**Kick-off: small humanoid robot kit**

Hobbyists, schools and robot clubs want a two-legged walking robot that they can build, program and enter in friendly matches. We will sell a small humanoid with 19 servos as a kit, 1,500 a year. Customers build and repair it at a table with cross-head screwdrivers.

What it must do:
- Walk, turn, kick a light ball, and get up unaided from its face or its back. It must stand on one foot long enough for a step.
- Carry 0.1 kg on one hand with the arm held straight out, standing on both feet.
- Run for 0.35 hours at an average of 20 W from its own 10.8 V battery.

Limits:
- Under 420 mm tall, to stand in the clubs' display and carrying cases.
- 1,380 g ready to walk, battery included.
- Dry rooms and hard, level floors. No sealing is needed.
- The owner can switch off all motion, and charge the battery, without removing a cover.
- Customers will add to it. Leave outputs for at least four more servos, and inputs for three sensors and a radio receiver. These use the usual three-way hobby plugs at 2.54 mm pitch.

Cost:
- Parts for one kit: at most 700 euros. Structure, covers and screws together may take 100 of that.
- Tooling: at most 80,000 euros, recovered over three years of sales.

Servos will take most of the money and most of the mass, so show early what they leave for everything else. Processes and suppliers are open. Please come back with a layout, a joint-by-joint check of torque, and a plain list of whatever falls short.

The designer's answer:

**What nineteen servos leave over**

I split the axes as one for the head, three for each arm and six for each leg. A leg needs yaw to turn, roll and pitch at both hip and ankle, and a knee.

The height limit caps the servo. Every link length follows from the case, and with a case 41 mm long my chain comes to 380 mm. The next size up, about 47 mm, would scale it to 380 × 47/41 = 436 mm, over the 420 allowed. So I take the 41 × 21 mm digital servo, with 0.98 N m at stall and 430°/s, for seventeen axes. Shoulder pitch must swing 260° to bring the hands both behind and overhead, so those two joints get a wider servo with 1.03 N m. Makers quote torque only at stall; I assume 0.6 of it as lasting, which is 0.59 N m.

The servos weigh 17 × 47.5 + 2 × 52.5 = 913 g. With a 120 g battery, 347 g of the target remains for frames, covers, board, leads and screws. A separate skeleton with servos inside it is therefore out. The servo cases are the bones, and thin brackets join them.

**Torque, joint by joint**

- Shoulder roll: the hand load hangs 155 mm out, so 0.1 × 9.81 × 0.155 = 0.15 N m. The arm's two servos add 0.04. That is well inside 0.59.
- Knee: on one leg, with the shin leaning 25°, it takes 13 N × 25.5 mm = 0.33 N m.
- Hip pitch: in that crouch the hip stands over the ankle and takes little. Holding the free leg straight out takes 0.28 × 9.81 × 0.1 = 0.27 N m.
- Ankles: little while the weight is over them. If it runs out to the toe edge, pitch takes 15 N × 54.5 mm = 0.82 N m, under stall but only for a moment.
- Elbow: 0.1 × 9.81 × 0.085 = 0.08 N m. Shoulder pitch has the same lever as the roll. Neck and hip yaw turn about nearly upright axes and lift little.
- Hip roll is the hard one. Its axis lies 41 mm from the body's middle. Trunk, head and arms are about 0.83 kg, and the free leg 0.36 kg at 71 mm: (0.83 × 0.041 + 0.36 × 0.071) × 9.81 = 0.58 N m standing still. With the leg swinging I expect 0.6 to 0.8 N m. That is under stall but over the lasting rating. Tilting the torso 8° over the standing foot and spreading that arm should bring it to about 0.57, so the stored kick does that. Against an assumed 0.59 this is hardly a margin: the servo's maker must confirm the lasting torque.

Each sole is 63 × 96 mm, with 11 mm between the pair. Leaning the legs 6° moves the hips about 20 mm sideways. The sole's tread begins only 7 mm from the middle, so the weight lands some 13 mm inside its edge.

**Holding a joint on both sides**

A link on the output shaft alone is cheapest. But with the robot's 15 N at the tread's outer edge, 40 mm from the leg's middle, the bending is 0.6 N m. The output's journal is about 6 mm long and would see 100 N at each end. A fork that also rides on the pivot under the case spreads the same moment over about 42 mm, some 14 N a side. Apart from shoulder pitch and hip yaw, limb joints therefore get forks; at the hip roll the fork is a bent sheet yoke.

A one-piece fork cannot pass over both spline and pivot without being sprung open. I split it into a driven arm, a free arm and a base. Each arm has a crossed wedge key, which its screw draws tight in the base. The 15 mm tongue carries the stall torque at 6 × 980/(1.1 × 15²) = 24 MPa, against about 100 for moist glass-filled nylon. The base is slotted on all four sides, so at the ankle one base takes four arms as a cross. Pitch and roll are then 44 mm apart, where two bases back to back would need 52.

The hip yaw has no room for a fork. Its output carries a 33 mm disc, and an acetal ring sits 0.2 mm above the disc's rim. Under bending the output tilts about 0.7° before the ring helps. The gap keeps the centre screw from clamping the ring and dragging on the joint. Until it closes, the journal takes the bending alone, as at the shoulder pitch; what load it may bear is an open question to the maker.

**Sheet where the shapes differ**

Brackets are 5052-H32 aluminium, 1.21 mm thick. The shin frame wraps two servos, one across the top and one standing below. Both are screwed to its outer plate, 23.6 mm from the leg's middle, so 13 N bends that plate by 310 N mm. Its narrowest section is about 25 mm wide: 310/(25 × 1.21²/6) = 51 MPa before the notches raise it. A rib, round-ended reliefs and an inner plate fitting closely on the servos' gear bumps help.

The trunk is a box of front and rear frames, two shoulder frames and three cross plates, closed round the shoulder and yaw servos. The neck servo, upside down, is itself the head, which saves a shell.

**Tooling money decides the processes**

Three years mean 4,500 kits. The arm and thigh bracket is used six times, so 27,000 pieces share one progressive die. If a die costs 9,000 euros, that is 0.33 euros each; for a handed bracket it would be 2 euros, more than I expect cutting and bending to cost. So only the servo bracket is stamped. The other sheet pieces are laser-cut or turret-punched, and bent where they need it.

The same sum favours common mouldings. One driven arm and one free arm serve all twelve forks, and one sole and one foot bracket fit either foot. That leaves thirteen moulds. Arms, bases, horns and spacers are PA6-GF30; soles and covers are ABS, with draft and walls of 1.3 to 1.6 mm.

**Supply, leads and the board**

At 20 W, 0.35 h needs 7 Wh. Lithium cells would be lighter, but they want balancing and a firm low-voltage cut-off, a poor match for beginners. Nine AAA NiMH cells give 10.8 V × 0.8 Ah = 8.6 Wh. They stand behind the chest cover on two ledges bent out of the front frame. Each ledge carries 0.6 N at 10 mm, 3.5 MPa against a yield near 190.

The controller sits on the back, opposite the pack. It has 24 servo outputs and a five-row header for three sensors, receiver and serial port. With all servos stalled, the 0.3 Ω supply path holds the current to 10.8/(0.3 + 7.2/19) = 16 A. The plug is rated 15 A lasting and 30 A peak; the pack's resettable fuse has to end a long stall, since a 15 A blade fuse barely notices 16 A and is there for short circuits. The resettable fuse's trip current and time aren't set yet and must be agreed with the pack's supplier. The slide switch is reached at the top of the housing. The battery plug hangs below it and goes straight into the charger.

The blade fuse lets 15 A pass for good, and at that a chafed servo lead could burn. So, at some cost, each of the 24 outputs has its own resettable fuse, soldered under the board. It holds 2 A, or about 1.7 A in a warm housing, against the 10.8/7.2 = 1.5 A of a stalled servo. It trips at 4 A, where the two AWG 26 cores that carry the current give off 2 × 4² × 0.134 = 4.3 W a metre and warm by some 35 °C. Plugs and pins are rated only 3 A, so they still need a higher rating or an earlier trip.

Each servo has a flat three-wire lead. Leads run outside the limbs, up to four under a guide on the free arms, with a loop at each joint. A comb on each side of the board anchors those that come in from outside, so a tug does not reach the plugs.

**Building and mending**

The trunk closes first round its servos. Legs are built from the foot up and arms from the forearm, then hung on. Each servo is powered at its middle before its horn or arm is pressed on. A fork closes last with its free arm, so one limb can come off without opening the trunk's frames; its leads unplug under the board cover. All screws are cross-recessed.

**Check against the brief**

- 19 servos: met.
- Height under 420 mm: met, 380 mm with straight legs, to the top of the head's pivot.
- Mass 1,380 g: missed. I estimate 1,550 g. Even leaving out the whole battery would not close the gap; it needs lighter servos or a much lighter structure. That means 170/19 = 9 g off every servo, or a third off the 517 g that is neither servo nor battery, and I know no cheap way to either, so before tools are ordered I must know: may the robot weigh 1,550 g?
- 0.1 kg on a straight arm: met, under 0.3 N m at the shoulder against a lasting 0.59 N m. It moves the centre of mass some 14 mm sideways, far inside the soles.
- 10.8 V: met. 0.35 h at 20 W: not yet shown, 0.43 h on full capacity but only 0.37 h on an assumed 85% of it. The pack's capacity at 1.9 A must be measured, and larger cells taken if it falls short. The average draw is to be tested.
- One foot for a step: 0.6 to 0.8 N m is under the 0.98 of stall, but an upright torso leaves the hip roll no reserve for holding it long. To be tested.
- Walking, turning, kicking and getting up: to be tested. Hip pitch reaches 110° forward for getting up; the torques this takes at hips, knees and shoulders are still to be worked out. There is no balance sensor, so a push can topple it.
- Spare connections: met, five servo outputs, three sensor inputs and a receiver input. The 5 V rail is planned for 30 mA, so its regulator must be sized once these devices are chosen.
- Switching off and charging with covers on: met. Without power the robot sags, as it has no brakes.
- Screwdriver assembly: met. Dry rooms: met, unsealed.
- Kit cost and tooling: not costed, so open until quotes are in. Beside 100 euros of structure, a servo may cost at most 600/19 = 32 euros, less its share of battery and board; a mould (80,000 − 9,000)/13 = 5,460. The single die, common forks, common feet and bare head help to keep within both limits.

Weak spots still open: the front relief of the pelvis plate may reach about 150 MPa in upright walking, which is right at the sheet's fatigue limit for a load that comes and goes. A foot held fast against a stalled servo may slightly yield one shin notch. Before release the pelvis relief needs round ends, as the shin has, and a wider tongue; the shin needs a larger notch radius or a torque limit in the controller. Then both need a walking test. The model still shows the 1,550 g build, with nothing lightened.

design.py (build123d, millimetres) builds the pieces and their assembly, and ends with product, the parts list, where each made piece names the folder of its shop programs. Its other words: bodies: what moves as one, the first standing still; joins: how the copies of a body hold; joints: a tree, each at 0 in the pose drawn; cables: drawn only; order: each copy with the way it comes from, and how far; show: about six seconds of the product at work; yearly: how many are made in a year; spec: the ratings, loads, sizes and flows of such a product; drives: what moves each axis; tools: tool points with their payload; balances: it walks, flies, swims or balances. Part 1 of 2:

FILE: design.py
"""Hobby biped with 19 servos: bent aluminium brackets and moulded forks link the servo cases."""

import math
from collections import defaultdict

from build123d import *

# The robot's own frame: x to its left, y to its back, z up.

# ---- Sheet: aluminium 5052
T = 1.21  # the stock gauge nearest to 1.2
BEND_R = 1.25
BEND = BEND_R + T  # from a flange's outer face to the start of its bend
RELIEF = 1.4  # notch beside a flange that ends inside the blank
EDGE_R = 1.0

# ---- Screw holes
M2 = 2.0
CLEAR_2, CLEAR_23, CLEAR_3 = 2.4, 2.7, 3.2
CLOSE_2 = 2.2  # where four screws hold a sheet on a horn
PILOT_2, PILOT_23 = 1.6, 1.8
WELL_D = 4.3  # takes the head of a 2 mm screw
SINK_D, FLUSH_D, FLUSH_RIM, FLUSH_SUNK = 3.8, 3.5, 0.1, 0.05  # a 90 degree countersink and its M2 flat head, JCIS 10-70 class 3
THREAD_COLLAR = 0.9  # drawn behind each tapped hole in sheet, for a thread of one diameter
LEAD_IN = 0.4
DRAFT = 1.0
FINE_DRAFT = 0.6

# ---- Servo: z along the output from the case's bottom, x toward its far end
NEAR, FAR, CASE_W, CASE_H = 10.5, 30.5, 21.0, 33.0
CASE_MIDDLE = (FAR - NEAR) / 2
SEAMS = (5.0, 25.0)
BOSS_D, BOSS_TOP, COLLAR_D, COLLAR_TOP = 17.4, 35.0, 12.0, 36.3
BUMP_X, BUMP_D = 11.5, 11.0
PIVOT_D, PIVOT_L = 5.5, 6.0
SPLINE_D, SPLINE_ROOT, SPLINE_TEETH, SPLINE_TOP = 6.0, 5.4, 24, 40.6
JOURNAL_D, JOURNAL_Z = 8.0, 30.0
CASE_HOLES = [(x, y) for x in (-7.5, 27.5) for y in (-7.0, 7.0)]
CASE_THREAD, CENTRE_THREAD = (17.0, 26.0), 9.0
LEAD_Z, GROMMET = 3.5, 1.2
CASE_GAP = 0.3  # between a case and the sheet beside it

# ---- Shoulder servo, on the same z levels
WIDE_NEAR, WIDE_FAR, WIDE_W, WIDE_BOTTOM, WIDE_TOP = 12.5, 30.5, 32.0, 5.3, 37.8
WIDE_HOLES = [(x, y) for x in (-9.5, 27.5) for y in (-13.0, 13.0)]

# ---- Forks: two arms keyed and screwed to a base
MID = 23.0  # the base's middle, on the servo's z
REACH = 26.0  # from the axis to the face on which the base is mounted
BASE_W, BASE_H = 18.0, 8.0
KEY_W, KEY_H = 6.0, 1.5  # along the limb
TONGUE_T, TONGUE_H, TONGUE_L = 3.0, 1.2, 15.0
KEY_WEDGE, KEY_GRIP, KEY_ROOM = 8.0, 0.04, 0.1  # the screw draws both wedges tight, short of their floors
BASE_FLOOR, BASE_BORE = 2.0, 5.0
ARM_W, ARM_T = 17.0, 5.5
DRIVEN_Z, FREE_Z = 38.0, -3.0  # inner faces of the arms
OUTER_Z = DRIVEN_Z + ARM_T
DRIVEN_LEG, FREE_LEG = DRIVEN_Z - MID - BASE_W / 2, MID - BASE_W / 2 - FREE_Z
THROAT, THROAT_R = 17.4, 2.0
ARM_WALL, ARM_CHANNEL = 2.0, 12.0
LATTICE_X, LATTICE_L, LATTICE_SUNK, LATTICE_RIB = 11.4, 9.2, 1.5, 1.5
HUB_D, HUB_L = 10.0, 1.4
WEB, RECESS_D = 1.2, 7.6  # under the centre screw's head
SPLINE_GRIP, PIVOT_PLAY, END_PLAY = 0.03, 0.2, 0.3  # the spline is a push fit
PCD = 14.0
DIAGONAL = PCD / 2 * math.cos(math.radians(45))
PILOTS = [(DIAGONAL, DIAGONAL), (-DIAGONAL, -DIAGONAL)]
WELLS = [(DIAGONAL, -DIAGONAL), (-DIAGONAL, DIAGONAL)]
HORN_HOLES = [(PCD / 2, 0), (0, PCD / 2), (-PCD / 2, 0), (0, -PCD / 2)]
PIP_D, PIP_H, PIP_APART, PIP_PLAY = 2.2, 1.6, 12.5, 0.06  # two pips clock each base, spacer and yaw disc and take its torque
PIPS = [(0, PIP_APART / 2), (0, -PIP_APART / 2)]
HORN_PIPS = [tuple(Vector(pip).rotate(Axis.Z, turn))[:2] for turn in (45, -45) for pip in PIPS]  # between the pilots
HORN_D, HORN_T, DISC_D, RING_D = 20.0, 4.0, 33.0, 34.0
RING_PLAY = 0.2  # running clearance; the disc meets the ring as the output tilts under the leg's bending
RING_H = OUTER_Z - HORN_T - CASE_H - T - RING_PLAY
SPACER_H, SPACER_TAIL = 8.0, 6.0
GUIDE_GAP, GUIDE_ROOF, GUIDE_ENDS, GUIDE_FLOOR = 4.6, 1.4, (-9.0, 7.0), 2.5

# ---- Limbs
BRACKET_END = 36.0  # from the axis to the outer face of the bracket's tabs
WING_TOP, WING_X, STRIP_TOP, TAB_Z = 31.5, 19.0, 6.5, 14.0
WING_BEND = (-4.0, 24.5)
UPPER_ARM = BRACKET_END + SPACER_H + REACH
THIGH = BRACKET_END + REACH
SHIN_AHEAD, SHIN_DOWN = FAR - CASE_W / 2, 57.0  # the ankle axis, from the knee servo
SHIN = math.hypot(SHIN_AHEAD, SHIN_DOWN)
SHIN_LEAN = math.degrees(math.atan2(SHIN_AHEAD, SHIN_DOWN))
STRAP_Y, STRAP_W, SLOT_PITCH = -18.5, 14.6, 4.1
RIB_X, RIB_Y, RIB_TOP = 1.0, (-44.0, -19.5), 5.0  # stiffens the back of the shin's outer plate
SHIN_RELIEF = 2.2  # round-ended notches beside strap and rib, where the shin bends at every step
NEST_PLAY = 0.1  # round each servo's gear bump, so that the shin's inner plate shares the weight
ANKLE = 2 * REACH - BASE_H
FOOT_H = 18.0
HIP_FLOOR, HIP_OUT = 14.0, 14.0  # the roll axis: above the hip bracket's floor, outside the yaw axis
HIP_DROP = HIP_FLOOR + REACH
YOKE_TOP, YOKE_KNEE, YOKE_X = 22.5, 13.0, (-13.0, 10.0)
HAND_TOP, HAND_PALM, HAND_TIP, HAND_Y = 3.7, -29.0, 11.0, (-5.0, 22.0)
SOLE_W, SOLE_TOE, SOLE_HEEL, SOLE_RIM, SOLE_WALL = 63.0, -56.0, 40.0, 9.5, 1.6
FLANGE_Z, FLANGE_W, FLANGE_TOE = 5.0, 51.0, -36.0  # the foot bracket's flange, above the floor
SOLE_HOLES = [(-21.0, -31.0), (21.0, -31.0)]
SOLE_BOSS_FLOOR = 2.6

# ---- Torso: z from the shoulder axis
SHOULDER_X, HIP_X, HIP_Y, NECK_Y = 74.0, 27.0, 12.5, 5.5
HIP_Z = -88.5  # the hip roll axis
YAW_Z = HIP_Z + YOKE_TOP + OUTER_Z  # the bottoms of the yaw servos, which face up
NECK_Z = 17.5
FRONT, REAR = HIP_Y - FAR, 36.0  # inner faces of the body frames
SIDE_X = SHOULDER_X - REACH - (OUTER_Z - WIDE_TOP)  # inner face of a shoulder frame
SIDE_BOTTOM, EAR_TOP = -19.5, 29.5
PELVIS_Z = YAW_Z - CASE_H - T
PELVIS_W, TONGUE_W, WAIST_W = 76.0, 28.0, 62.0
SIDE_HOLES = [(x, z) for x in (-36.8, 36.8) for z in (-10.0, 10.0)]
NECK_HOLES = [(x, 10.5) for x in (-12.0, 12.0)]
CORNER_HOLES = [(x, 10.5) for x in (-29.5, 29.5)]
MOUNT_HOLES = [(x, -31.5) for x in (-9.5, 9.5)]
PELVIS_HOLES = [(x, -49.8) for x in (-9.5, 9.5)]
BELLY_HOLE = (0.0, -49.8)
WIRE_Z, WIRE_SLOT, GROMMET_WALL = -41.3, (20.0, 7.5), 1.0  # the battery's lead and plug pass through both frames
LEDGE_X, LEDGE_REACH = (15.0, 22.0), 14.0  # two tabs of the front frame carry the battery
SHOULDER_LEAD_X = SIDE_X - WIDE_TOP + WIDE_BOTTOM + LEAD_Z

# ---- Chest cover: x across, y up, z forward of the front frame. Each block is a side view (z, y) and half a plan (x, z)
COVER_WALL, COVER_FLOOR = 1.3, 1.3
DECK = ([(-8, 18.6), (3, 18.2), (7, 14.5), (7, -27), (-8, -39)], [(46.2, -8), (45.7, 3.6), (42, 7.7)])
BULGE = ([(-8, 6.6), (16, 5), (19, 2.5), (19, -26), (-8, -39.5)], [(40.6, -8), (39.6, 16), (35.8, 19.8)])
BREAST = ([(-8, 19.8), (8, 19.2), (14.5, 16), (28.5, 1), (28.5, -29), (16.5, -44), (-8, -46)], [(35.5, -8), (19.4, 29.5)])
BELLY = ([(-8, -30), (15.5, -31), (15.5, -59), (13.5, -61), (-8, -61.6)], [(29.5, -8), (28.5, 8), (8, 16.3)])
BELLY_STRIP = ([(-8, -38), (16.5, -38.5), (16.5, -58.5), (14.5, -60.5), (-8, -61.1)], [(9.5, -8), (8.5, 17.5)])
BREAST_FACETS = [((22, -30.5, 27.5), (16.5, -44, 16.5), (34.5, -35, 0)), ((27, 19, 0), (22, 16, 14), (21.5, 3.5, 26))]  # three points of the facet under and above each side
CELL_R, CELL_PITCH, PACK_L, PACK_Z, PACK_PLAY = 5.35, 10.6, 44.5, -36.5, 0.4  # nine flat-top AAA cells (IEC HR11/45) in two rows, with their tabs and sleeve
PACK_LEAD_IN = 3.0
CELL_ROWS = (CELL_R + 0.1, CELL_R + 0.1 + CELL_PITCH * math.cos(math.radians(30)))

# ---- Controller and its housing: x across, y up, z behind the rear frame
BACK_W, BACK_TOP, BACK_BOTTOM, BACK_DEPTH, BACK_DRAFT = 67.0, 22.5, -36.0, 34.0, 3.0
BACK_Y = (BACK_TOP + BACK_BOTTOM) / 2
BACK_POSTS, BACK_POST_H, BASE_RIB_X = [(-23.0, -27.0), (23.0, -27.0)], 16.0, 12.6
BOARD_L, BOARD_W, BOARD_T, BOARD_Y, BOARD_Z = 45.0, 35.0, 1.6, -4.0, 8.0
POWER_TAB, SWITCH_TAB = (36.0, -29.7), (17.0, 26.0)  # width and end of the board's two tabs
BOARD_HOLES = [(x, y) for x in (-11.2, 11.2) for y in (-14.5, 14.5)]
PIN_PITCH, PIN, PIN_HOLE, HEADER_H = 2.54, 0.64, 1.0, 2.5  # 0.1 inch pin headers
BANK_X, BANK_ROWS, AUX_Y, AUX_ROWS = 18.0, 12, 13.0, 5
PLUG_L, CONTACT_GRIP = 14.0, 0.02
COMB_T, COMB_SLOT, COMB_FLOOR, COMB_TOP = 1.7, 1.0, 14.5, 22.0  # each servo lead is pressed edgewise into a slot
INLET_Y, INLET_PINS, INLET_LEGS = -18.1, {"minus": (-2.5, 0), "plus": (2.5, 0)}, [(-5.5, -10.0), (5.5, -10.0)]  # Amass XT30PW-M
XT_W, XT_H, XT_BACK, XT_MOUTH, XT_DEPTH, XT_GRIP = 10.0, 5.2, -4.1, -13.1, 6.0, 8.0  # Amass XT30
FUSE_Y, FUSE_PINS, FUSE_SEAT, BLADE_APART = -12.2, [(x, y) for x in (-4.96, 4.96) for y in (-1.7, 1.7)], 7.5, 8.1  # Keystone 3568, for ISO 8820-3 mini blades
OUTPUT_FUSES = [(3.6 * (k - 3.5), y) for k in range(8) for y in (-6, 0, 6)]  # under the board, one for each servo output
SWITCH_Y, SWITCH_PINS, SWITCH_LEGS = 20.0, [(x, 0) for x in (-4, 0, 4)], [(x, y) for x in (-6, 6) for y in (-1.75, 4.25)]  # E-Switch EG1224
LEG_HOLES = [(INLET_Y, list(INLET_PINS.values()), 1.9), (INLET_Y, INLET_LEGS, 1.0), (FUSE_Y, FUSE_PINS, 1.78), (SWITCH_Y, SWITCH_PINS, 0.9), (SWITCH_Y, SWITCH_LEGS, 1.2)]
EYE_D, EYE_APART, EYE_Z = 8.5, 10.0, 12.0

LEFT, RIGHT = 1, -1
HEAD_TURN = 33
ARM_POSE = {LEFT: (3, 22, -50), RIGHT: (2, 33, -36)}  # shoulder forward, shoulder out, elbow out
LEFT_HIP, LEFT_KNEE = 8, 7
LEG_H = THIGH * math.cos(math.radians(LEFT_HIP)) + SHIN * math.cos(math.radians(LEFT_HIP - LEFT_KNEE))
RIGHT_HIP = math.degrees(math.acos(LEG_H / (THIGH + SHIN)))
LEG_POSE = {LEFT: (17, LEFT_HIP, LEFT_KNEE), RIGHT: (-7, RIGHT_HIP, 0)}  # toes out, hip forward, knee
TORSO = Rot(Z=-90) * Pos(Z=FOOT_H + ANKLE + LEG_H + HIP_DROP - HIP_Z)

X, Y, Z = Vector(1, 0, 0), Vector(0, 1, 0), Vector(0, 0, 1)


# ---------------------------------------------------------------- sketching aids
def at_x(x):
    """Sketch in (y, z); extrudes toward +x."""
    return Plane.YZ.offset(x)


def at_y(y):
    """Sketch in (x, z); extrudes toward -y."""
    return Plane.XZ.offset(-y)


def at_z(z):
    return Plane.XY.offset(z)


def outline(*corners):
    """A face through corners (u, v) or (u, v, radius)."""
    turn = sum(a[0] * b[1] - a[1] * b[0] for a, b in zip(corners, corners[1:] + corners[:1]))
    face = Face(Wire.make_polygon([c[:2] for c in (corners if turn > 0 else corners[::-1])]))
    for u, v, *radius in corners:
        if radius:
            face = face.fillet_2d(radius[0], [face.vertices().sort_by_distance((u, v, 0))[0]])
    return face


def across(*half):
    """Half an outline and its image across u = 0."""
    return (*half, *((-u, *rest) for u, *rest in half[::-1]))


def along(*half):
    """Half an outline and its image across v = 0."""
    return (*half, *((u, -v, *rest) for u, v, *rest in half[::-1]))


def holes(places, diameter):
    """Round holes, in a sketch."""
    with Locations(*places):
        Circle(diameter / 2, mode=Mode.SUBTRACT)


def bend(start, end, first, second):
    """A bend about the line from start to end, between two flats whose outer faces look toward first and second."""
    start, end, first, second = Vector(start), Vector(end), first.normalized(), second.normalized()
    strip = Face(Wire.make_polygon([start + first * BEND_R, start + first * BEND, end + first * BEND, end + first * BEND_R]))
    return Solid.revolve(strip, first.get_angle(second), Axis(start, first.cross(second)))


def spline(play=0.0):
    """Section of the servo's output spline."""
    radii = ((SPLINE_D + play) / 2, (SPLINE_ROOT + play) / 2)
    turns = [math.pi * k / SPLINE_TEETH for k in range(2 * SPLINE_TEETH)]
    return outline(*((radii[k % 2] * math.cos(a), radii[k % 2] * math.sin(a)) for k, a in enumerate(turns)))


def peg(places, diameter, start, end, draft=FINE_DRAFT, mode=Mode.ADD):
    """Round bosses or cored holes along z, of that diameter at start and narrowing toward end."""
    length = abs(end - start)
    with Locations(*(Pos(x, y, start) * Rot(X=180 * (end < start)) for x, y in places)):
        if draft:
            Cone(diameter / 2, diameter / 2 - length * math.tan(math.radians(draft)), length, align=(Align.CENTER, Align.CENTER, Align.MIN), mode=mode)
        else:
            Cylinder(diameter / 2, length, align=(Align.CENTER, Align.CENTER, Align.MIN), mode=mode)


def bore(places, diameter, start, end, draft=0.0):
    peg(places, diameter, start, end, draft, Mode.SUBTRACT)


def collars(places):
    """Tapped holes in sheet, each with a drawn collar; a place's z runs from the outer face inward."""
    with Locations(*places):
        Cylinder((M2 + T) / 2, T + THREAD_COLLAR, align=(Align.CENTER, Align.CENTER, Align.MIN))
        Cylinder(M2 / 2, T + THREAD_COLLAR, align=(Align.CENTER, Align.CENTER, Align.MIN), mode=Mode.SUBTRACT)


def pips(places, z):
    """Locating pips on a face, each with a lead-in."""
    peg(places, PIP_D, z, z + PIP_H - LEAD_IN, draft=0)
    peg(places, PIP_D, z + PIP_H - LEAD_IN, z + PIP_H, draft=35)


def pip_slot(place):
    """In a sketch: takes a pip closely across, and leaves room along the line between the two."""
    with Locations(place):
        SlotCenterToCenter(0.5, PIP_D + PIP_PLAY, mode=Mode.SUBTRACT)


CENTRE = [(0, 0)]


# ---------------------------------------------------------------- bought pieces
def servo_shell():
    """The three-part case with its gear bump, output boss, label field, pivot and lead grommet."""
    with BuildPart() as case:
        with BuildSketch():
            with Locations((CASE_MIDDLE, 0)):
                Rectangle(NEAR + FAR, CASE_W)
        extrude(amount=CASE_H)
        fillet(case.edges(), 1.0)
        with BuildSketch(*(at_z(z) for z in SEAMS)):
            with Locations((CASE_MIDDLE, 0)):
                Rectangle(NEAR + FAR + 1, CASE_W + 1)
                RectangleRounded(NEAR + FAR - 0.5, CASE_W - 0.5, 0.75, mode=Mode.SUBTRACT)
        extrude(amount=0.3, mode=Mode.SUBTRACT)
        with Locations((FAR - 6.7, 0, CASE_H)):
            Box(10, CASE_W - 4, 0.5, mode=Mode.SUBTRACT)
        with BuildSketch(at_z(CASE_H)):
            Circle(BOSS_D / 2)
            with Locations((BUMP_X, 0)):
                Circle(BUMP_D / 2)
        extrude(amount=BOSS_TOP - CASE_H)
        peg(CENTRE, COLLAR_D + 1, BOSS_TOP, COLLAR_TOP, draft=20)
        peg(CENTRE, PIVOT_D, 0, -PIVOT_L, draft=0)
        with Locations((-NEAR, 0, LEAD_Z)):
            Box(2 * GROMMET, 5.2, 2.6)
        bore(CENTRE, JOURNAL_D, COLLAR_TOP, JOURNAL_Z)
        bore(CENTRE, 3, -PIVOT_L, CENTRE_THREAD - PIVOT_L)
    return case.part


def make_servo_case():
    with BuildPart() as case:
        add(servo_shell())
        bore(CASE_HOLES, CLEAR_2, 0, CASE_THREAD[0])
        bore(CASE_HOLES, M2, *CASE_THREAD)
    return case.part


def make_head_servo_case():
    with BuildPart() as case:
        add(servo_shell())
        bore(CASE_HOLES, WELL_D, 0, 0.6)
        with Locations(*((x, y, 0.6) for x, y in CASE_HOLES)):
            Box(2.2, 0.5, 1.6, mode=Mode.SUBTRACT)
            Box(0.5, 2.2, 1.6, mode=Mode.SUBTRACT)
    return case.part


def make_shoulder_servo_case():
    with BuildPart() as case:
        with BuildSketch(at_z(WIDE_BOTTOM)):
            with Locations(((WIDE_FAR - WIDE_NEAR) / 2, 0)):
                Rectangle(WIDE_NEAR + WIDE_FAR, WIDE_W)
        extrude(amount=WIDE_TOP - WIDE_BOTTOM)
        fillet(case.edges(), 1.0)
        with Locations((WIDE_FAR, 0, WIDE_BOTTOM + LEAD_Z)):
            Box(2 * GROMMET, 5.2, 2.6)
        bore(CENTRE, COLLAR_D, WIDE_TOP, COLLAR_TOP)
        bore(CENTRE, JOURNAL_D, COLLAR_TOP, JOURNAL_Z)
        bore(WIDE_HOLES, PILOT_2, WIDE_TOP, WIDE_TOP - 6)
    return case.part


def make_servo_output():
    with BuildPart() as output:
        peg(CENTRE, JOURNAL_D - 0.06, JOURNAL_Z + 0.05, COLLAR_TOP, draft=0)
        with BuildSketch(at_z(COLLAR_TOP)):
            add(spline())
        extrude(amount=SPLINE_TOP - COLLAR_TOP)
        bore(CENTRE, 3, SPLINE_TOP, SPLINE_TOP - CENTRE_THREAD)
    return output.part


def make_screw(d, length, head_d, head_h, point=0.0):
    """A cross-recessed pan head; a tapping screw has a point."""
    tip = [(0.1 * d, -length), (d / 2, point - length)] if point else [(0.38 * d, -length), (d / 2, 0.12 * d - length)]
    with BuildPart() as screw:
        with BuildSketch(Plane.XZ):
            add(outline((0, -length), *tip, (d / 2, 0), (head_d / 2, 0), (head_d / 2, 0.5 * head_h), (0.32 * head_d, head_h), (0, head_h)))
        revolve(axis=Axis.Z)
        with Locations((0, 0, head_h)):
            Box(1.05 * d, 0.25 * d, 1.2 * head_h, mode=Mode.SUBTRACT)
            Box(0.25 * d, 1.05 * d, 1.2 * head_h, mode=Mode.SUBTRACT)
    return screw.part


def make_flush_screw(length):
    """A cross-recessed flat head; z = 0 is its top."""
    neck = -FLUSH_RIM - (FLUSH_D - M2) / 2
    with BuildPart() as screw:
        with BuildSketch(Plane.XZ):
            add(outline((0, -length), (0.38 * M2, -length), (M2 / 2, 0.12 * M2 - length), (M2 / 2, neck), (FLUSH_D / 2, -FLUSH_RIM), (FLUSH_D / 2, 0), (0, 0)))
        revolve(axis=Axis.Z)
        Box(M2, 0.25 * M2, -1.6 * neck, mode=Mode.SUBTRACT)
        Box(0.25 * M2, M2, -1.6 * neck, mode=Mode.SUBTRACT)
    return screw.part


def make_eye():
    with BuildPart() as eye:
        peg(CENTRE, EYE_D, 0, 0.5, draft=30)
    return eye.part


def make_grommet():
    """Oval; its groove takes the sheet from z = 0 to T."""
    length, width = WIRE_SLOT
    with BuildPart() as grommet:
        with BuildSketch(at_z(-1), at_z(T)):
            SlotOverall(length + 2, width + 2)
        extrude(amount=1)
        with BuildSketch():
            SlotOverall(length, width)
        extrude(amount=T)
        with BuildSketch():
            SlotOverall(length - 2 * GROMMET_WALL, width - 2 * GROMMET_WALL)
        extrude(amount=T + 1, both=True, mode=Mode.SUBTRACT)
        ends = grommet.edges().group_by(Axis.Z)
        fillet(ends[0] + ends[-1], 0.5)
    return grommet.part


def make_battery():
    """Five cells behind four, in a shrunk sleeve; x across, y forward."""
    with BuildPart() as pack:
        with BuildSketch():
            add(outline(*across((2 * CELL_PITCH, CELL_ROWS[0]), (1.5 * CELL_PITCH, CELL_ROWS[1]))))
            offset(amount=CELL_R)
        extrude(amount=PACK_L)
        fillet(pack.edges().filter_by(Plane.XY), 0.8)
    return pack.part


def make_power_switch():
    """Angled slide switch, on the board; the knob points to +y and stands at ON."""
    with BuildPart() as switch:
        with Locations((0, 1.25, 3)):
            Box(13.8, 6.5, 6)
        with Locations((2, 9, 3)):
            Box(5, 9, 4)
        chamfer(switch.edges().group_by(Axis.Y)[-1], 0.6)
        peg(SWITCH_PINS, 0.6, 0, -3.2, draft=0)
        with Locations(*((x, y, -1.6) for x, y in SWITCH_LEGS)):
            Box(0.9, 0.4, 3.2)
    return switch.part


def make_fuse_holder():
    with BuildPart() as holder:
        with Locations((0, 0, FUSE_SEAT / 2)):
            Box(16, 6.7, FUSE_SEAT)
        peg(FUSE_PINS, 1.4, 0, -2.8, draft=0)
        with Locations((-BLADE_APART / 2, 0, FUSE_SEAT), (BLADE_APART / 2, 0, FUSE_SEAT)):
            Box(3, 0.8 - CONTACT_GRIP, 14, mode=Mode.SUBTRACT)
    return holder.part


def make_fuse():
    with BuildPart() as fuse:
        with Locations((0, 0, 4.4)):
            Box(10.9, 3.8, 8.8)
        with Locations((-BLADE_APART / 2, 0, -3.4), (BLADE_APART / 2, 0, -3.4)):
            Box(2.8, 0.8, 6.8)
    return fuse.part


def make_output_fuse():
    """Resettable fuse of size 1812; z = 0 is its soldered face."""
    with BuildPart() as fuse:
        Box(3.2, 4.5, 1, align=(Align.CENTER, Align.CENTER, Align.MIN))
    return fuse.part


def header_pins(rows):
    return [(column * PIN_PITCH, (row - (rows - 1) / 2) * PIN_PITCH) for row in range(rows) for column in (-1, 0, 1)]


def make_header(rows):
    with BuildPart() as header:
        with Locations((0, 0, HEADER_H / 2)):
            Box(3 * PIN_PITCH, rows * PIN_PITCH, HEADER_H)
        with Locations(*((x, y, HEADER_H / 2 + 1.5) for x, y in header_pins(rows))):
            Box(PIN, PIN, HEADER_H + 9)
    return header.part


def make_servo_plug():
    """Three-way servo plug; the two chamfers mark its polarity."""
    with BuildPart() as plug:
        with BuildSketch():
            add(outline(*across((3.85, -1.22), (3.85, 0.6), (3.25, 1.22))))
        extrude(amount=PLUG_L)
        with Locations(*((x, y, 0) for x, y in header_pins(1))):
            Box(PIN - CONTACT_GRIP, PIN - CONTACT_GRIP, 14, mode=Mode.SUBTRACT)
    return plug.part


def keyed_section(inset=0.0):
    """Section (x, z) of an XT30: the two cut corners are on the minus side, so that it mates one way only."""
    half, low, high, cut = XT_W / 2 - inset, inset, XT_H - inset, 1.5 - 0.6 * inset
    return outline((half, low), (half, high), (cut - half, high), (-half, high - cut), (-half, low + cut), (cut - half, low))


CONTACTS = [(x, XT_H / 2) for x, _ in INLET_PINS.values()]


def make_battery_socket():
    """Amass XT30PW-M, lying on the board with its mouth toward -y."""
    with BuildPart() as socket:
        extrude(at_y(XT_BACK) * keyed_section(), amount=XT_BACK - XT_MOUTH)
        extrude(at_y(XT_MOUTH + XT_DEPTH) * keyed_section(0.6), amount=XT_DEPTH, mode=Mode.SUBTRACT)
        with BuildSketch(at_y(0.8)):
            with Locations(*CONTACTS):
                Circle(1)
        extrude(amount=-XT_MOUTH - 0.4)
        peg(INLET_PINS.values(), 1.5, XT_H / 2, -3, draft=0)
        with Locations(*((x * 0.96, y, 1.5) for x, y in INLET_LEGS)):
            Box(1.2, 2, 3)
        peg(INLET_LEGS, 0.7, 0, -2.5, draft=0)
    return socket.part


def make_battery_plug():
    """Amass XT30U-F, in the socket's frame."""
    with BuildPart() as plug:
        extrude(at_y(XT_MOUTH) * keyed_section(), amount=XT_GRIP)
        with Locations(*((0, XT_MOUTH - y, z) for y in (2, 4, 6) for z in (0, XT_H))):
            Box(XT_W - 4, 0.8, 0.6, mode=Mode.SUBTRACT)
        extrude(at_y(XT_MOUTH) * keyed_section(0.65), amount=0.2 - XT_DEPTH)
        with BuildSketch(at_y(XT_MOUTH + XT_DEPTH)):
            with Locations(*CONTACTS):
                Circle(1 - CONTACT_GRIP / 2)
        extrude(amount=XT_DEPTH, mode=Mode.SUBTRACT)
    return plug.part


# ---------------------------------------------------------------- moulded pieces
def arm_throat(leg):
    """Side view (x, z) of the room between an arm and its leg."""
    return outline((-40, 0), (THROAT, 0, THROAT_R), (REACH - BASE_H, -leg), (-40, -leg))


def wedge(width, depth, length, grip=0.0, room=0.0):
    """A key along y that stands toward -z from the face z = 0; without grip and room, its slot."""
    half, deep = (width + grip) / 2, depth - room
    return extrude(Plane.XZ * outline(*across((half, 0), (half - deep * math.tan(math.radians(KEY_WEDGE)), -deep))), amount=length / 2, both=True, mode=Mode.PRIVATE)


def arm_blank(leg, heel, heel_r):
    """An arm from its inner face z = 0 outward, its leg toward -z, x toward the base."""
    screw_x, half = REACH - BASE_H / 2, ARM_W / 2 + leg * math.tan(math.radians(FINE_DRAFT))
    with BuildPart() as arm:
        with BuildSketch(at_z(-leg)):
            Circle(half)
            with Locations((REACH, 0)):
                Rectangle(2 * REACH, 2 * half)
        extrude(amount=leg + ARM_T, taper=FINE_DRAFT)
        with BuildSketch(Plane.XZ):
            add(outline((-ARM_W, ARM_T), (heel, ARM_T, heel_r), (REACH, -leg), (-ARM_W, -leg)))
            add(arm_throat(leg), mode=Mode.SUBTRACT)
        extrude(amount=ARM_W, both=True, mode=Mode.INTERSECT)
        # channel in the back of the leg, down to the wall that the screw bears on
        with BuildSketch(at_z(ARM_WALL - leg)):
            add(outline(*along((screw_x - 2.1, ARM_CHANNEL / 2 - 0.3, 1), (REACH + 4, ARM_CHANNEL / 2 - 0.3))))
        extrude(amount=leg + ARM_T, taper=-FINE_DRAFT, mode=Mode.SUBTRACT)
        with Locations((screw_x, 0, -leg)):
            add(wedge(KEY_W, KEY_H, BASE_H - 0.6, KEY_GRIP, KEY_ROOM), rotation=(0, 0, 90))
            add(wedge(TONGUE_T, TONGUE_H, TONGUE_L, KEY_GRIP, KEY_ROOM))
        bore([(screw_x, 0)], CLEAR_2, -leg - KEY_H, ARM_WALL - leg)
        # sunken cross lattice, with a pilot for the cable guide
        with BuildSketch(at_z(ARM_T)):
            with Locations((LATTICE_X, 0)):
                RectangleRounded(LATTICE_L + 0.6, ARM_CHANNEL + 0.6, 0.6)
        extrude(amount=-LATTICE_SUNK, taper=DRAFT, mode=Mode.SUBTRACT)
        with BuildSketch(at_z(ARM_T - LATTICE_SUNK)):
            with Locations((LATTICE_X, 0)):
                Rectangle(LATTICE_L, ARM_CHANNEL)
                for way in (1, -1):
                    Rectangle(20, LATTICE_RIB, rotation=way * math.degrees(math.atan2(ARM_CHANNEL, LATTICE_L)), mode=Mode.SUBTRACT)
                Rectangle(3.8, 3.8, mode=Mode.SUBTRACT)
        extrude(amount=LATTICE_SUNK - ARM_T - THROAT_R, taper=FINE_DRAFT, mode=Mode.SUBTRACT)
        bore([(LATTICE_X, 0)], PILOT_2, ARM_T, 0)
        # core holes round the hub
        bore([(6.1 * math.cos(math.radians(a)), 6.1 * math.sin(math.radians(a))) for a in range(60, 301, 40)], 1.6, ARM_T, 1.5)
        peg(CENTRE, HUB_D, 0, -HUB_L, DRAFT)
    return arm.part


def spline_seat():
    """Cuts the socket for the output spline and the recess for the centre screw; z = 0 is an arm's inner face."""
    top = SPLINE_TOP - DRIVEN_Z
    extrude(at_z(-HUB_L) * spline(-SPLINE_GRIP), amount=top + HUB_L, mode=Mode.SUBTRACT)
    bore(CENTRE, SPLINE_D + LEAD_IN, -HUB_L, 2 * LEAD_IN - HUB_L, 45)
    bore(CENTRE, CLEAR_3, top, ARM_T)
    bore(CENTRE, RECESS_D, ARM_T, top + WEB, DRAFT)


PIVOT_SEAT = PIVOT_L + FREE_Z - END_PLAY


def pivot_seat():
    """Cuts the bore that runs on the servo's pivot, and the recess for the screw that keeps it there."""
    bore(CENTRE, PIVOT_D + PIVOT_PLAY, -HUB_L, ARM_T)
    bore(CENTRE, PIVOT_D + PIVOT_PLAY + 2 * LEAD_IN, -HUB_L, 2 * LEAD_IN - HUB_L, 45)
    bore(CENTRE, RECESS_D, ARM_T, PIVOT_SEAT, DRAFT)


def make_driven_arm():
    with BuildPart() as arm:
        add(arm_blank(DRIVEN_LEG, REACH - 0.8, 6))
        spline_seat()
    return arm.part


def make_free_arm():
    with BuildPart() as arm:
        add(arm_blank(FREE_LEG, REACH - 6.5, 4))
        pivot_seat()
    return arm.part


def make_arm_base():
    """Slotted crosswise and piloted on all four sides, so that it also joins two forks as a cross; mounted on its +z face."""
    with BuildPart() as base:
        with BuildSketch():
            RectangleRounded(BASE_W, BASE_W, 1.5)
        extrude(amount=BASE_H / 2, both=True)
        with Locations(*(Rot(Z=turn) * Pos(X=BASE_W / 2) * Rot(Y=90) for turn in range(0, 360, 90))):
            add(wedge(KEY_W, KEY_H, BASE_H), rotation=(0, 0, 90), mode=Mode.SUBTRACT)
            add(wedge(TONGUE_T, TONGUE_H, BASE_W), mode=Mode.SUBTRACT)
        pips(PIPS, BASE_H / 2)
        for way in (1, -1):
            bore(CENTRE, BASE_BORE, way * BASE_H / 2, 0, DRAFT)
        Cylinder(PILOT_2 / 2, BASE_W, rotation=(90, 0, 0), mode=Mode.SUBTRACT)
        Cylinder(PILOT_2 / 2, BASE_W, rotation=(0, 90, 0), mode=Mode.SUBTRACT)
        bore(PILOTS, PILOT_23, BASE_H / 2, -BASE_H / 2)
        bore(WELLS, CLEAR_2, BASE_H / 2, 0)
        bore(WELLS, WELL_D, -BASE_H / 2, BASE_H / 2 - BASE_FLOOR, FINE_DRAFT)
    return base.part


def make_spacer():
    with BuildPart() as spacer:
        with BuildSketch():
            with Locations((-SPACER_TAIL / 2, 0)):
                RectangleRounded(BASE_W + SPACER_TAIL, BASE_W, 1.5)
        extrude(amount=SPACER_H, taper=DRAFT)
        with BuildSketch():  # coring
            Rectangle(BASE_W - 3.6, 4.4)
            Rectangle(4.4, 7.4)
            with Locations((-BASE_W / 2 - SPACER_TAIL / 2 + 1, 0)):
                RectangleRounded(SPACER_TAIL - 1.6, BASE_W - 3.6, 0.8)
        extrude(amount=SPACER_H - 1.5, taper=DRAFT, mode=Mode.SUBTRACT)
        bore(PILOTS, PILOT_23, 0, SPACER_H)
        bore(WELLS, PILOT_2, 0, SPACER_H)
        bore(PIPS, PIP_D + PIP_PLAY, 0, SPACER_H - 1.5)
        pips(PIPS, SPACER_H)
    return spacer.part


def horn_blank(diameter, cored=True):
    """A disc with four pilots on a hub; z as on an arm."""
    under = ARM_T - HORN_T
    with BuildPart() as horn:
        peg(CENTRE, diameter, ARM_T, under, DRAFT)
        peg(CENTRE, HUB_D, under, -HUB_L, DRAFT)
        bore(HORN_HOLES, PILOT_2, under, ARM_T)
        if cored:
            bore([(x * 1.04, y * 1.04) for x, y in PILOTS + WELLS], 3, under, ARM_T - 1.5, DRAFT)  # coring
    return horn.part


def make_horn():
    with BuildPart() as horn:
        add(horn_blank(HORN_D, cored=False))
        bore(HORN_PIPS, PIP_D + PIP_PLAY, ARM_T - HORN_T, ARM_T)
        spline_seat()
    return horn.part


def make_free_horn():
    with BuildPart() as horn:
        add(horn_blank(HORN_D))
        pivot_seat()
    return horn.part


def make_yaw_disc():
    """A wide horn whose rim runs on the thrust ring."""
    with BuildPart() as disc:
        add(horn_blank(DISC_D))
        with BuildSketch(at_z(ARM_T)):  # coring
            Circle(DISC_D / 2 - 1.8)
            Circle(HORN_D / 2, mode=Mode.SUBTRACT)
            with PolarLocations(DISC_D / 2, 8):
                Rectangle(DISC_D, 1.2, mode=Mode.SUBTRACT)
        extrude(amount=-2.2, mode=Mode.SUBTRACT)
        pips(HORN_PIPS[:2], ARM_T)
        spline_seat()
    return disc.part


def make_thrust_ring():
    """Lies under the pelvis plate (z = 0) round the servo's boss; the gear bump keeps it from turning."""
    with BuildPart() as ring:
        peg(CENTRE, RING_D, 0, RING_H, DRAFT)
        bore(CENTRE, BOSS_D + 0.3, 0, RING_H, DRAFT)
        with BuildSketch():  # coring
            Circle(RING_D / 2 - 1.8)
            Circle(BOSS_D / 2 + 1.9, mode=Mode.SUBTRACT)
        extrude(amount=RING_H - 2.2, mode=Mode.SUBTRACT)
        with Locations((RING_D / 2, 0, 0)):
            Box(RING_D, BUMP_D + 0.2, 2 * (BOSS_TOP - CASE_H - T + 0.2), mode=Mode.SUBTRACT)
    return ring.part


def make_cable_guide():
    """A roof on a post; leads slip in under its lips. z = 0 is the arm's outer face."""
    top, middle, length = GUIDE_GAP + GUIDE_ROOF, sum(GUIDE_ENDS) / 2, GUIDE_ENDS[1] - GUIDE_ENDS[0]
    with BuildPart() as guide:
        with BuildSketch(at_z(GUIDE_GAP)):
            with Locations((middle, 0)):
                RectangleRounded(length, ARM_W, 2)
        extrude(amount=GUIDE_ROOF, taper=10)
        with BuildSketch(at_z(GUIDE_GAP)):
            with Locations((middle, ARM_W / 2 - 0.65), (middle, 0.65 - ARM_W / 2)):
                Rectangle(length - 4, 1.3)
        extrude(amount=1.3 - GUIDE_GAP, taper=DRAFT)
        peg(CENTRE, 6.8, GUIDE_GAP, -LATTICE_SUNK, DRAFT)
        bore(CENTRE, CLEAR_2, -LATTICE_SUNK, top)
        bore(CENTRE, WELL_D, top, GUIDE_FLOOR, DRAFT)
    return guide.part


def sole_plan(inset=0.0):
    half = SOLE_W / 2
    plan = outline(*across((half - 8, SOLE_TOE, 4), (half, SOLE_TOE + 18, 6), (half, SOLE_HEEL - 11, 6), (half - 7, SOLE_HEEL, 4)))
    return Face(plan.outer_wire().offset_2d(-inset)) if inset else plan


def make_sole():
    """One tray for both feet; ribs carry the bracket's flange and the servo."""
    with BuildPart() as sole:
        extrude(at_z(SOLE_RIM) * sole_plan(), amount=SOLE_RIM, dir=-Z, taper=3)
        chamfer(sole.edges().group_by(Axis.Z)[0], 1.0)
        extrude(at_z(SOLE_RIM) * sole_plan(SOLE_WALL), amount=SOLE_RIM - SOLE_WALL, dir=-Z, taper=3, mode=Mode.SUBTRACT)
        with BuildSketch(at_z(SOLE_WALL)):  # under the flange
            with Locations((0, FLANGE_TOE + 1), (0, -MID - BEND - 0.9)):
                Rectangle(FLANGE_W - 18, 1.3)
        extrude(amount=FLANGE_Z - SOLE_WALL, taper=DRAFT)
        with BuildSketch(at_z(SOLE_WALL)):  # cradle under the servo
            with Locations((0, CASE_H / 2 - MID)):
                RectangleRounded(NEAR + FAR - 5, CASE_H - 6, 2)
                RectangleRounded(NEAR + FAR - 7.8, CASE_H - 8.8, 0.6, mode=Mode.SUBTRACT)
        extrude(amount=FOOT_H - CASE_W / 2 - SOLE_WALL, taper=DRAFT)
        with BuildSketch(at_z(SOLE_WALL)):  # heel ribs
            with GridLocations(20, 0, 2, 1):
                with Locations((0, SOLE_HEEL - 16.5)):
                    Rectangle(1.3, 31)
        extrude(amount=2.5, taper=DRAFT)
        peg(SOLE_HOLES, 8, SOLE_WALL, FLANGE_Z, DRAFT)
        bore(SOLE_HOLES, CLEAR_2, 0, FLANGE_Z)
        bore(SOLE_HOLES, WELL_D + 0.3, 0, FLANGE_Z - SOLE_BOSS_FLOOR, DRAFT)
    return sole.part


def chest_block(views, inset=0.0):
    """One faceted block of the chest cover, or what lies inset within it."""
    side, plan = views
    with BuildPart() as block:
        with BuildSketch(Plane.ZY):
            add(outline(*side))
        extrude(amount=60, both=True)
        with BuildSketch(Plane.XZ):
            add(outline(*across(*plan)))
        extrude(amount=80, both=True, mode=Mode.INTERSECT)
        if views is BREAST:
            for way, facet in ((way, facet) for way in (1, -1) for facet in BREAST_FACETS):
                a, b, c = (Vector(way * x, y, z) for x, y, z in facet)
                normal = (b - a).cross(c - a)
                split(bisect_by=Plane(a, z_dir=normal * normal.X * way), keep=Keep.BOTTOM)
        if inset:
            offset(amount=-inset, kind=Kind.INTERSECTION)
        else:
            fillet([e for e in block.edges() if e.center().Z > -7], 1.0)
    return block.part


def chest_room(inset):
    return [chest_block(views, inset) for views in (DECK, BULGE, BREAST, BELLY, BELLY_STRIP)]


CHEST_HOLES = [*CORNER_HOLES, BELLY_HOLE]


def make_chest_cover():
    with BuildPart() as cover:
        add(chest_room(0))
        peg(CORNER_HOLES, 8.4, DECK[0][2][0] - 0.5, DECK[0][2][0] + 1, 10)  # raised rims round the screws
        peg([BELLY_HOLE], 8.4, BELLY_STRIP[0][1][0] - 0.5, BELLY_STRIP[0][1][0] + 0.6, 10)
        with BuildPart(mode=Mode.SUBTRACT):
            add(chest_room(COVER_WALL))
            # two ribs hold the battery
            pack_front, low, high = CELL_ROWS[1] + CELL_R + PACK_PLAY, PACK_Z - PACK_PLAY, PACK_Z + PACK_L + PACK_PLAY
            with BuildSketch(at_z(30)):
                with Locations((-9, -12.5), (9, -12.5)):
                    Rectangle(1.5, 65)
            ribs = extrude(amount=-24, taper=FINE_DRAFT, mode=Mode.PRIVATE)
            mouth, flare = 6 + 1.5 * PACK_LEAD_IN, PACK_LEAD_IN + 0.2
            nest = extrude(Plane.ZY * outline((0, low - flare), (6, low - flare), (mouth, low - 0.2), (pack_front, low), (pack_front, high), (mouth, high + 0.2), (6, high + flare), (0, high + flare)),
                           amount=20, both=True, mode=Mode.PRIVATE)
            add(ribs - nest, mode=Mode.SUBTRACT)
            with BuildSketch(at_z(20)):  # and two its ends
                with GridLocations(2 * (2 * CELL_PITCH + CELL_R + PACK_PLAY + 0.7), 0, 2, 1):
                    with Locations((0, PACK_Z + PACK_L / 2)):
                        Rectangle(1.5, 16)
            extrude(amount=-18, taper=FINE_DRAFT, mode=Mode.SUBTRACT)
            peg(CHEST_HOLES, 8, 17, 0, DRAFT, Mode.SUBTRACT)
        split(bisect_by=Plane.XY)
        with BuildSketch(at_z(BULGE[0][2][0])):  # sunken panel on each side
            with Locations((-30, -12), (30, -12)):
                RectangleRounded(8, 21, 1)
        extrude(amount=-0.4, taper=30, mode=Mode.SUBTRACT)
        bore(CHEST_HOLES, 5.3, 20, COVER_FLOOR, DRAFT)
        bore(CHEST_HOLES, CLEAR_2, 0, COVER_FLOOR)
    return cover.part


def row_y(row):
    return ((BANK_ROWS - 1) / 2 - row) * PIN_PITCH


def comb():
    """Stands on z = 0 in a side of the cover, with a slot for each row of the header."""
    half, mouth, lean = row_y(0) + 2, COMB_TOP - 1, math.tan(math.radians(FINE_DRAFT))
    throat = COMB_SLOT / 2 + (mouth - COMB_FLOOR) * lean
    with BuildPart() as wall:
        with BuildSketch():
            Rectangle(COMB_T, 2 * half)
        extrude(amount=COMB_TOP, taper=FINE_DRAFT)
        with BuildSketch(Plane.YZ):
            with Locations(*((row_y(row), 0) for row in range(BANK_ROWS))):
                add(outline(*across((COMB_SLOT / 2, COMB_FLOOR), (throat, mouth), (throat + 0.25, COMB_TOP))))
        extrude(amount=COMB_T, both=True, mode=Mode.SUBTRACT)
    return wall.part


def make_board_base():
    height = BACK_TOP - BACK_BOTTOM
    with BuildPart() as base:
        with BuildSketch():
            with Locations((0, BACK_Y)):
                RectangleRounded(BACK_W, height, 3)
            holes(CORNER_HOLES + MOUNT_HOLES, CLEAR_2)
            holes([(-SHOULDER_LEAD_X - 1, 0), (SHOULDER_LEAD_X + 1, 0)], 9.5)  # a servo plug passes
        extrude(amount=COVER_WALL)
        with Locations(*((side * (BACK_W - COMB_T - 0.1) / 2, BOARD_Y, COVER_WALL) for side in (LEFT, RIGHT))):
            add(comb())
        with BuildSketch(at_z(COVER_WALL)):  # lips that locate the cover
            inside = height / 2 - COVER_WALL - 0.9
            with Locations(*((x, BACK_Y + y) for x in (-21, 21) for y in (-inside, inside))):
                Rectangle(14, 1.2)
        extrude(amount=2.5, taper=BACK_DRAFT)
        with BuildSketch(at_z(COVER_WALL)):  # ribs take the pull on the battery's plug from the lower posts to the screws
            with Locations((-BASE_RIB_X, -21), (BASE_RIB_X, -21)):
                Rectangle(0.9, 26.6)
            with Locations((0, MOUNT_HOLES[0][1] + 3.2)):
                Rectangle(2 * BASE_RIB_X, 0.9)
        extrude(amount=3.5, taper=DRAFT)
        board_posts = [(x, BOARD_Y + y) for x, y in BOARD_HOLES]
        peg(board_posts, 4.6, COVER_WALL, BOARD_Z, DRAFT)
        bore(board_posts, PILOT_2 + 0.05, BOARD_Z, 1.2, FINE_DRAFT)
        peg(BACK_POSTS, 5.6, COVER_WALL, BACK_POST_H, DRAFT)
        bore(BACK_POSTS, PILOT_2 + 0.05, BACK_POST_H, BACK_POST_H - 7, FINE_DRAFT)
        bore(BACK_POSTS, 3, 0, BACK_POST_H - 8.2, DRAFT)
    return base.part


def back_body(inset=0.0):
    with BuildPart() as body:
        with BuildSketch():
            with Locations((0, BACK_Y)):
                RectangleRounded(BACK_W - 2 * inset, BACK_TOP - BACK_BOTTOM - 2 * inset, 5 - inset)
        extrude(amount=BACK_DEPTH - inset, taper=BACK_DRAFT)
        fillet(body.edges().group_by(Axis.Z)[-1], 3 - inset)
    return body.part


def back_notches():
    """Ways for the combs in both sides, for the battery's plug and a finger and thumb in the bottom, and for the switch in the top."""
    half, deep = row_y(0) + 2.3, COMB_TOP + 0.2
    sides = extrude(Plane.ZY * outline((0, BOARD_Y - half - 1), (deep, BOARD_Y - half, 0.6), (deep, BOARD_Y + half, 0.6), (0, BOARD_Y + half + 1)), amount=BACK_W, both=True, mode=Mode.PRIVATE)
    bottom = extrude(at_y(BACK_BOTTOM + 6) * outline(*across((13, 0), (11.5, 20, 2))), amount=10, mode=Mode.PRIVATE)
    top = extrude(at_y(BACK_TOP + 4) * outline(*across((SWITCH_TAB[0] / 2 + 1.3, 0), (SWITCH_TAB[0] / 2 + 0.4, 15, 1))), amount=10, mode=Mode.PRIVATE)
    return [sides, bottom, top]


BACK_FLOOR = BACK_POST_H - COVER_WALL + 1.5
PLUG_RIB_X = BANK_X - PIN_PITCH - 1.2


def make_board_cover():
    with BuildPart() as cover:
        add(back_body())
        add(back_body(COVER_WALL), mode=Mode.SUBTRACT)
        add(back_notches(), mode=Mode.SUBTRACT)
        peg(BACK_POSTS, 8, BACK_DEPTH - 1, BACK_POST_H - COVER_WALL, DRAFT)
        bore(BACK_POSTS, 5.3, BACK_DEPTH, BACK_FLOOR, DRAFT)
        bore(BACK_POSTS, CLEAR_2, 0, BACK_FLOOR)
        with BuildSketch(at_z(BACK_DEPTH - COVER_WALL)):  # two ribs keep the servo plugs on their pins
            with Locations((PLUG_RIB_X, BOARD_Y), (-PLUG_RIB_X, BOARD_Y)):
                Rectangle(1.1, BANK_ROWS * PIN_PITCH)
        extrude(amount=BOARD_Z + BOARD_T + HEADER_H + PLUG_L + 0.4 - BACK_DEPTH, taper=FINE_DRAFT)
        with BuildSketch(at_z(BACK_DEPTH)):  # vents
            with Locations((0, BOARD_Y)):
                with GridLocations(0, 5, 1, 5):
                    SlotOverall(24, 2)
        extrude(amount=-COVER_WALL, mode=Mode.SUBTRACT)
    return cover.part


HEADERS = [(Pos(BANK_X, 0), BANK_ROWS), (Pos(-BANK_X, 0) * Rot(Z=180), BANK_ROWS), (Pos(0, AUX_Y) * Rot(Z=90), AUX_ROWS)]


def board_plan():
    """The supply lies on a tab below the board's body, the switch on one above it."""
    x, y, (low_w, low), (high_w, high) = BOARD_L / 2, BOARD_W / 2, POWER_TAB, SWITCH_TAB
    return outline(*across(*((u, v, 1) for u, v in ((low_w / 2, low), (low_w / 2, -y), (x, -y), (x, y), (high_w / 2, y), (high_w / 2, high)))))

def make_controller():
    with BuildPart() as board:
        with BuildSketch():
            add(board_plan())
            holes(BOARD_HOLES, 2.2)
            holes([at * Pos(pin) for at, rows in HEADERS for pin in header_pins(rows)], PIN_HOLE)
            for level, legs, diameter in LEG_HOLES:
                holes([(x, level + y) for x, y in legs], diameter)
        extrude(amount=BOARD_T)
    return board.part


# ---------------------------------------------------------------- sheet pieces
def make_servo_bracket():
    """Lies on a servo's bottom; two wings wrap its sides and fold in past its far end. In the servo's frame."""
    side = CASE_W / 2 + CASE_GAP
    edge, knee = side - BEND_R, BRACKET_END - BEND
    with BuildPart() as bracket:
        with BuildSketch(at_z(-T)):
            add(outline(*along((-NEAR, edge, 1.5), (FAR, edge, 1.5))))
            holes(CASE_HOLES, CLEAR_2)
            holes(CENTRE, PIVOT_D + 1)
        extrude(amount=T)
        for way in (1, -1):
            add(bend((WING_BEND[0], way * edge, BEND_R), (WING_BEND[1], way * edge, BEND_R), -Z, Y * way))
            with BuildSketch(at_y(way * side)):
                add(outline((1 - NEAR, BEND_R, EDGE_R), (knee, BEND_R, EDGE_R), (knee, WING_TOP), (WING_X, WING_TOP, EDGE_R), (WING_X, STRIP_TOP, EDGE_R), (1 - NEAR, STRIP_TOP, EDGE_R)))
            extrude(amount=-way * T)
            add(bend((knee, way * edge, TAB_Z), (knee, way * edge, WING_TOP), Y * way, X))
            with BuildSketch(at_x(BRACKET_END - T)):
                add(outline((way * edge, TAB_Z), (way * edge, WING_TOP), (way * 0.4, WING_TOP, EDGE_R), (way * 0.4, TAB_Z, EDGE_R)))
                holes([(way * DIAGONAL, MID - DIAGONAL), (way * DIAGONAL, MID + DIAGONAL)], CLEAR_23)
                pip_slot((way * PIP_APART / 2, MID))
            extrude(amount=T)
    return bracket.part


SHIN_HOLES = CASE_HOLES + [(SHIN_AHEAD + y, x - SHIN_DOWN) for x, y in CASE_HOLES]


def make_left_shin_frame():
    """Ribbed outer plate, slotted strap and inner plate, in the frame of the knee servo. Both servos slide in along the pivot slots, and are pushed home in their nests before they are screwed tight."""
    half, slot, nest, inner = CASE_W / 2, PIVOT_D / 2 + 0.25, BUMP_D / 2 + NEST_PLAY, CASE_H + CASE_GAP
    front, ankle_x, ankle_y = FAR + CASE_GAP, SHIN_AHEAD, -SHIN_DOWN
    rib, edge, top, low = RIB_X + BEND, front - BEND_R, STRAP_Y + STRAP_W / 2, STRAP_Y - STRAP_W / 2
    strap_root = [(front, top + SHIN_RELIEF), (edge, top + SHIN_RELIEF), (edge, low - SHIN_RELIEF), (front, low - SHIN_RELIEF)]
    strap_reliefs = [(edge, top + SHIN_RELIEF / 2), (edge, low - SHIN_RELIEF / 2)]
    with BuildPart() as frame:
        with BuildSketch(at_z(-T)):
            add(outline((-NEAR, -half, 2), (-NEAR, half, 2), (front, half, 1.5), *strap_root, (front, ankle_y - NEAR, 2), (ankle_x - half, ankle_y - NEAR, 2), (ankle_x - half, ankle_y + 4, 3),
                        (rib, RIB_Y[0]), (rib, RIB_Y[1] + SHIN_RELIEF), (RIB_X - 0.5, RIB_Y[1] + SHIN_RELIEF, EDGE_R), (-7, -half, 1.5)))
            holes([*strap_reliefs, (rib, RIB_Y[1] + SHIN_RELIEF / 2)], SHIN_RELIEF)
            with Locations((-NEAR, 0), Pos(ankle_x, ankle_y - NEAR) * Rot(Z=90)):
                SlotCenterToCenter(2 * NEAR, 2 * slot, mode=Mode.SUBTRACT)
            holes(SHIN_HOLES, CLEAR_2)
        extrude(amount=T)
        add(bend((rib, RIB_Y[0], BEND_R), (rib, RIB_Y[1], BEND_R), -Z, -X))
        with BuildSketch(at_x(RIB_X)):
            add(outline((RIB_Y[0], BEND_R), (RIB_Y[1], BEND_R), (RIB_Y[1], RIB_TOP, EDGE_R), (RIB_Y[0], RIB_TOP, EDGE_R)))
        extrude(amount=T)
        add(bend((edge, low, BEND_R), (edge, top, BEND_R), -Z, X))
        with BuildSketch(at_x(front)):
            with Locations((STRAP_Y, inner / 2)):
                Rectangle(STRAP_W, inner - 2 * BEND_R)
                with GridLocations(SLOT_PITCH, 0, 3, 1):
                    SlotOverall(21, 2, rotation=90, mode=Mode.SUBTRACT)
        extrude(amount=T)
        add(bend((edge, low, inner - BEND_R), (edge, top, inner - BEND_R), X, Z))
        with BuildSketch(at_z(inner)) as plate:
            rear, foot = BOSS_D / 2 + 0.5, ankle_y + BOSS_D / 2 + 0.5
            add(outline((rear, half, EDGE_R), (front, half, 1.5), *strap_root, (front, foot, EDGE_R), (rear, foot, EDGE_R)))
            holes(strap_reliefs, SHIN_RELIEF)
            with Locations((0, 0), Pos(ankle_x, ankle_y) * Rot(Z=90)):
                SlotCenterToCenter(2 * BUMP_X, 2 * nest, mode=Mode.SUBTRACT)
            mouths = [(rear, nest, 0), (rear, -nest, 0), (ankle_x + nest, foot, 0), (ankle_x - nest, foot, 0)]
            fillet([plate.vertices().sort_by_distance(mouth)[0] for mouth in mouths], EDGE_R)  # lead-ins
        extrude(amount=T)
    return frame.part


def make_right_shin_frame():
    with BuildPart() as frame:
        add(mirror(make_left_shin_frame(), Plane.XZ, mode=Mode.PRIVATE))
    return frame.part


def make_left_hip_bracket():
    """A U round the hip roll servo, in its frame; the floor carries the thigh's fork, the front cheek hooks round the boss."""
    edge, inner, half = HIP_FLOOR - BEND, CASE_H + CASE_GAP, CASE_W / 2
    near, cheek = -NEAR - 2, 8.0
    with BuildPart() as bracket:
        with BuildSketch(at_z(-T)):
            add(outline((near, edge), (FAR, edge), (FAR, -half, 1.5), (near, -half, 4)))
            with Locations((FAR, 0)):
                SlotCenterToCenter(2 * FAR, PIVOT_D + 0.5, mode=Mode.SUBTRACT)
            holes(CASE_HOLES, CLEAR_2)
        extrude(amount=T)
        add(bend((near, edge, BEND_R), (FAR, edge, BEND_R), -Z, Y))
        with BuildSketch(at_y(HIP_FLOOR)):
            add(outline((near, BEND_R), (FAR, BEND_R), (FAR, inner - BEND_R, 4), (near, inner - BEND_R)))
            holes([(HIP_OUT + x, MID + z) for x, z in PILOTS + WELLS], CLEAR_23)
            for _, z in PIPS:
                pip_slot(Pos(HIP_OUT, MID + z) * Rot(Z=90))
        extrude(amount=T)
        add(bend((near, edge, inner - BEND_R), (cheek, edge, inner - BEND_R), Y, Z))
        with BuildSketch(at_z(inner)):
            add(outline((near, edge), (cheek, edge), (cheek, near, EDGE_R), (near, near, 6)))
            with Locations((FAR, 0)):
                SlotCenterToCenter(2 * FAR, BOSS_D + 2 * CASE_GAP, mode=Mode.SUBTRACT)
        extrude(amount=T)
    return bracket.part


def make_right_hip_bracket():
    with BuildPart() as bracket:
        add(mirror(make_left_hip_bracket(), Plane.XZ, mode=Mode.PRIVATE))
    return bracket.part


YOKE_FRONT, YOKE_REAR = MID - OUTER_Z, MID - FREE_Z + ARM_T  # inner faces


def make_left_hip_yoke():
    """Hangs on the yaw disc and takes both horns of the hip roll servo. The origin is on the yaw axis, level with the roll axis."""
    inboard, outboard = YOKE_X
    knee, crown = YOKE_KNEE - BEND * math.tan(math.pi / 8), YOKE_TOP - BEND
    run = crown - knee
    with BuildPart() as yoke:
        for way, face in ((-1, YOKE_FRONT), (1, YOKE_REAR)):
            with BuildSketch(at_y(face)):
                add(outline((inboard, knee), (outboard, knee), (outboard, 10, 0.6), (HIP_OUT + 10, 10, 8), (HIP_OUT + 10, -10.5, 8), (2, -10.5, 3), (inboard, 2, 3)))
                holes([(HIP_OUT + x, z) for x, z in HORN_HOLES], CLOSE_2)
                holes([(HIP_OUT, 0)], RECESS_D)
            extrude(amount=-way * T)
            low, high, slope = face - way * BEND_R, face - way * (BEND_R + run), (Y * way + Z).normalized()
            add(bend((inboard, low, knee), (outboard, low, knee), Y * way, slope))
            with BuildSketch(at_x(inboard)):
                add(outline(*((y + r * slope.Y, z + r * slope.Z) for y, z, r in ((low, knee, BEND_R), (low, knee, BEND), (high, crown, BEND), (high, crown, BEND_R)))))
            extrude(amount=outboard - inboard)
            add(bend((inboard, high, crown), (outboard, high, crown), slope, Z))
        with BuildSketch(at_z(YOKE_TOP - T)):
            front, rear = YOKE_FRONT + BEND_R + run, YOKE_REAR - BEND_R - run
            add(outline((inboard, front), (outboard, front), (outboard, rear), (inboard, rear)))
            holes(PILOTS + WELLS, CLEAR_2)
            for pip in PIPS:
                pip_slot(Pos(pip) * Rot(Z=90))
            holes(CENTRE, RECESS_D)
        extrude(amount=T)
    return yoke.part


def make_right_hip_yoke():
    with BuildPart() as yoke:
        add(mirror(make_left_hip_yoke(), Plane.YZ, mode=Mode.PRIVATE))
    return yoke.part


def make_foot_bracket():
    """The same for both feet: the pivot takes either round hole. In the sole's frame."""
    half, wide, knee = (NEAR + FAR) / 2, FLANGE_W / 2, FLANGE_Z + BEND
    heel = -MID - BEND
    with BuildPart() as bracket:
        with BuildSketch(at_y(-MID)):
            add(outline(*across((half, FOOT_H + CASE_W / 2, 1.5), (half, FOOT_H - 1, 2), (wide, FOOT_H - 7, 2), (wide, knee))))
            holes([(x - CASE_MIDDLE, FOOT_H + z) for x, z in CASE_HOLES], CLEAR_2)
            holes([(-CASE_MIDDLE, FOOT_H), (CASE_MIDDLE, FOOT_H)], 12)
        extrude(amount=T)
        add(bend((-wide, heel, knee), (wide, heel, knee), Y, -Z))
        with BuildSketch(at_z(FLANGE_Z)):
            add(outline(*across((wide, heel), (wide, FLANGE_TOE, 3))))
        extrude(amount=T)
        collars([Pos(x, y, FLANGE_Z) for x, y in SOLE_HOLES])
    return bracket.part
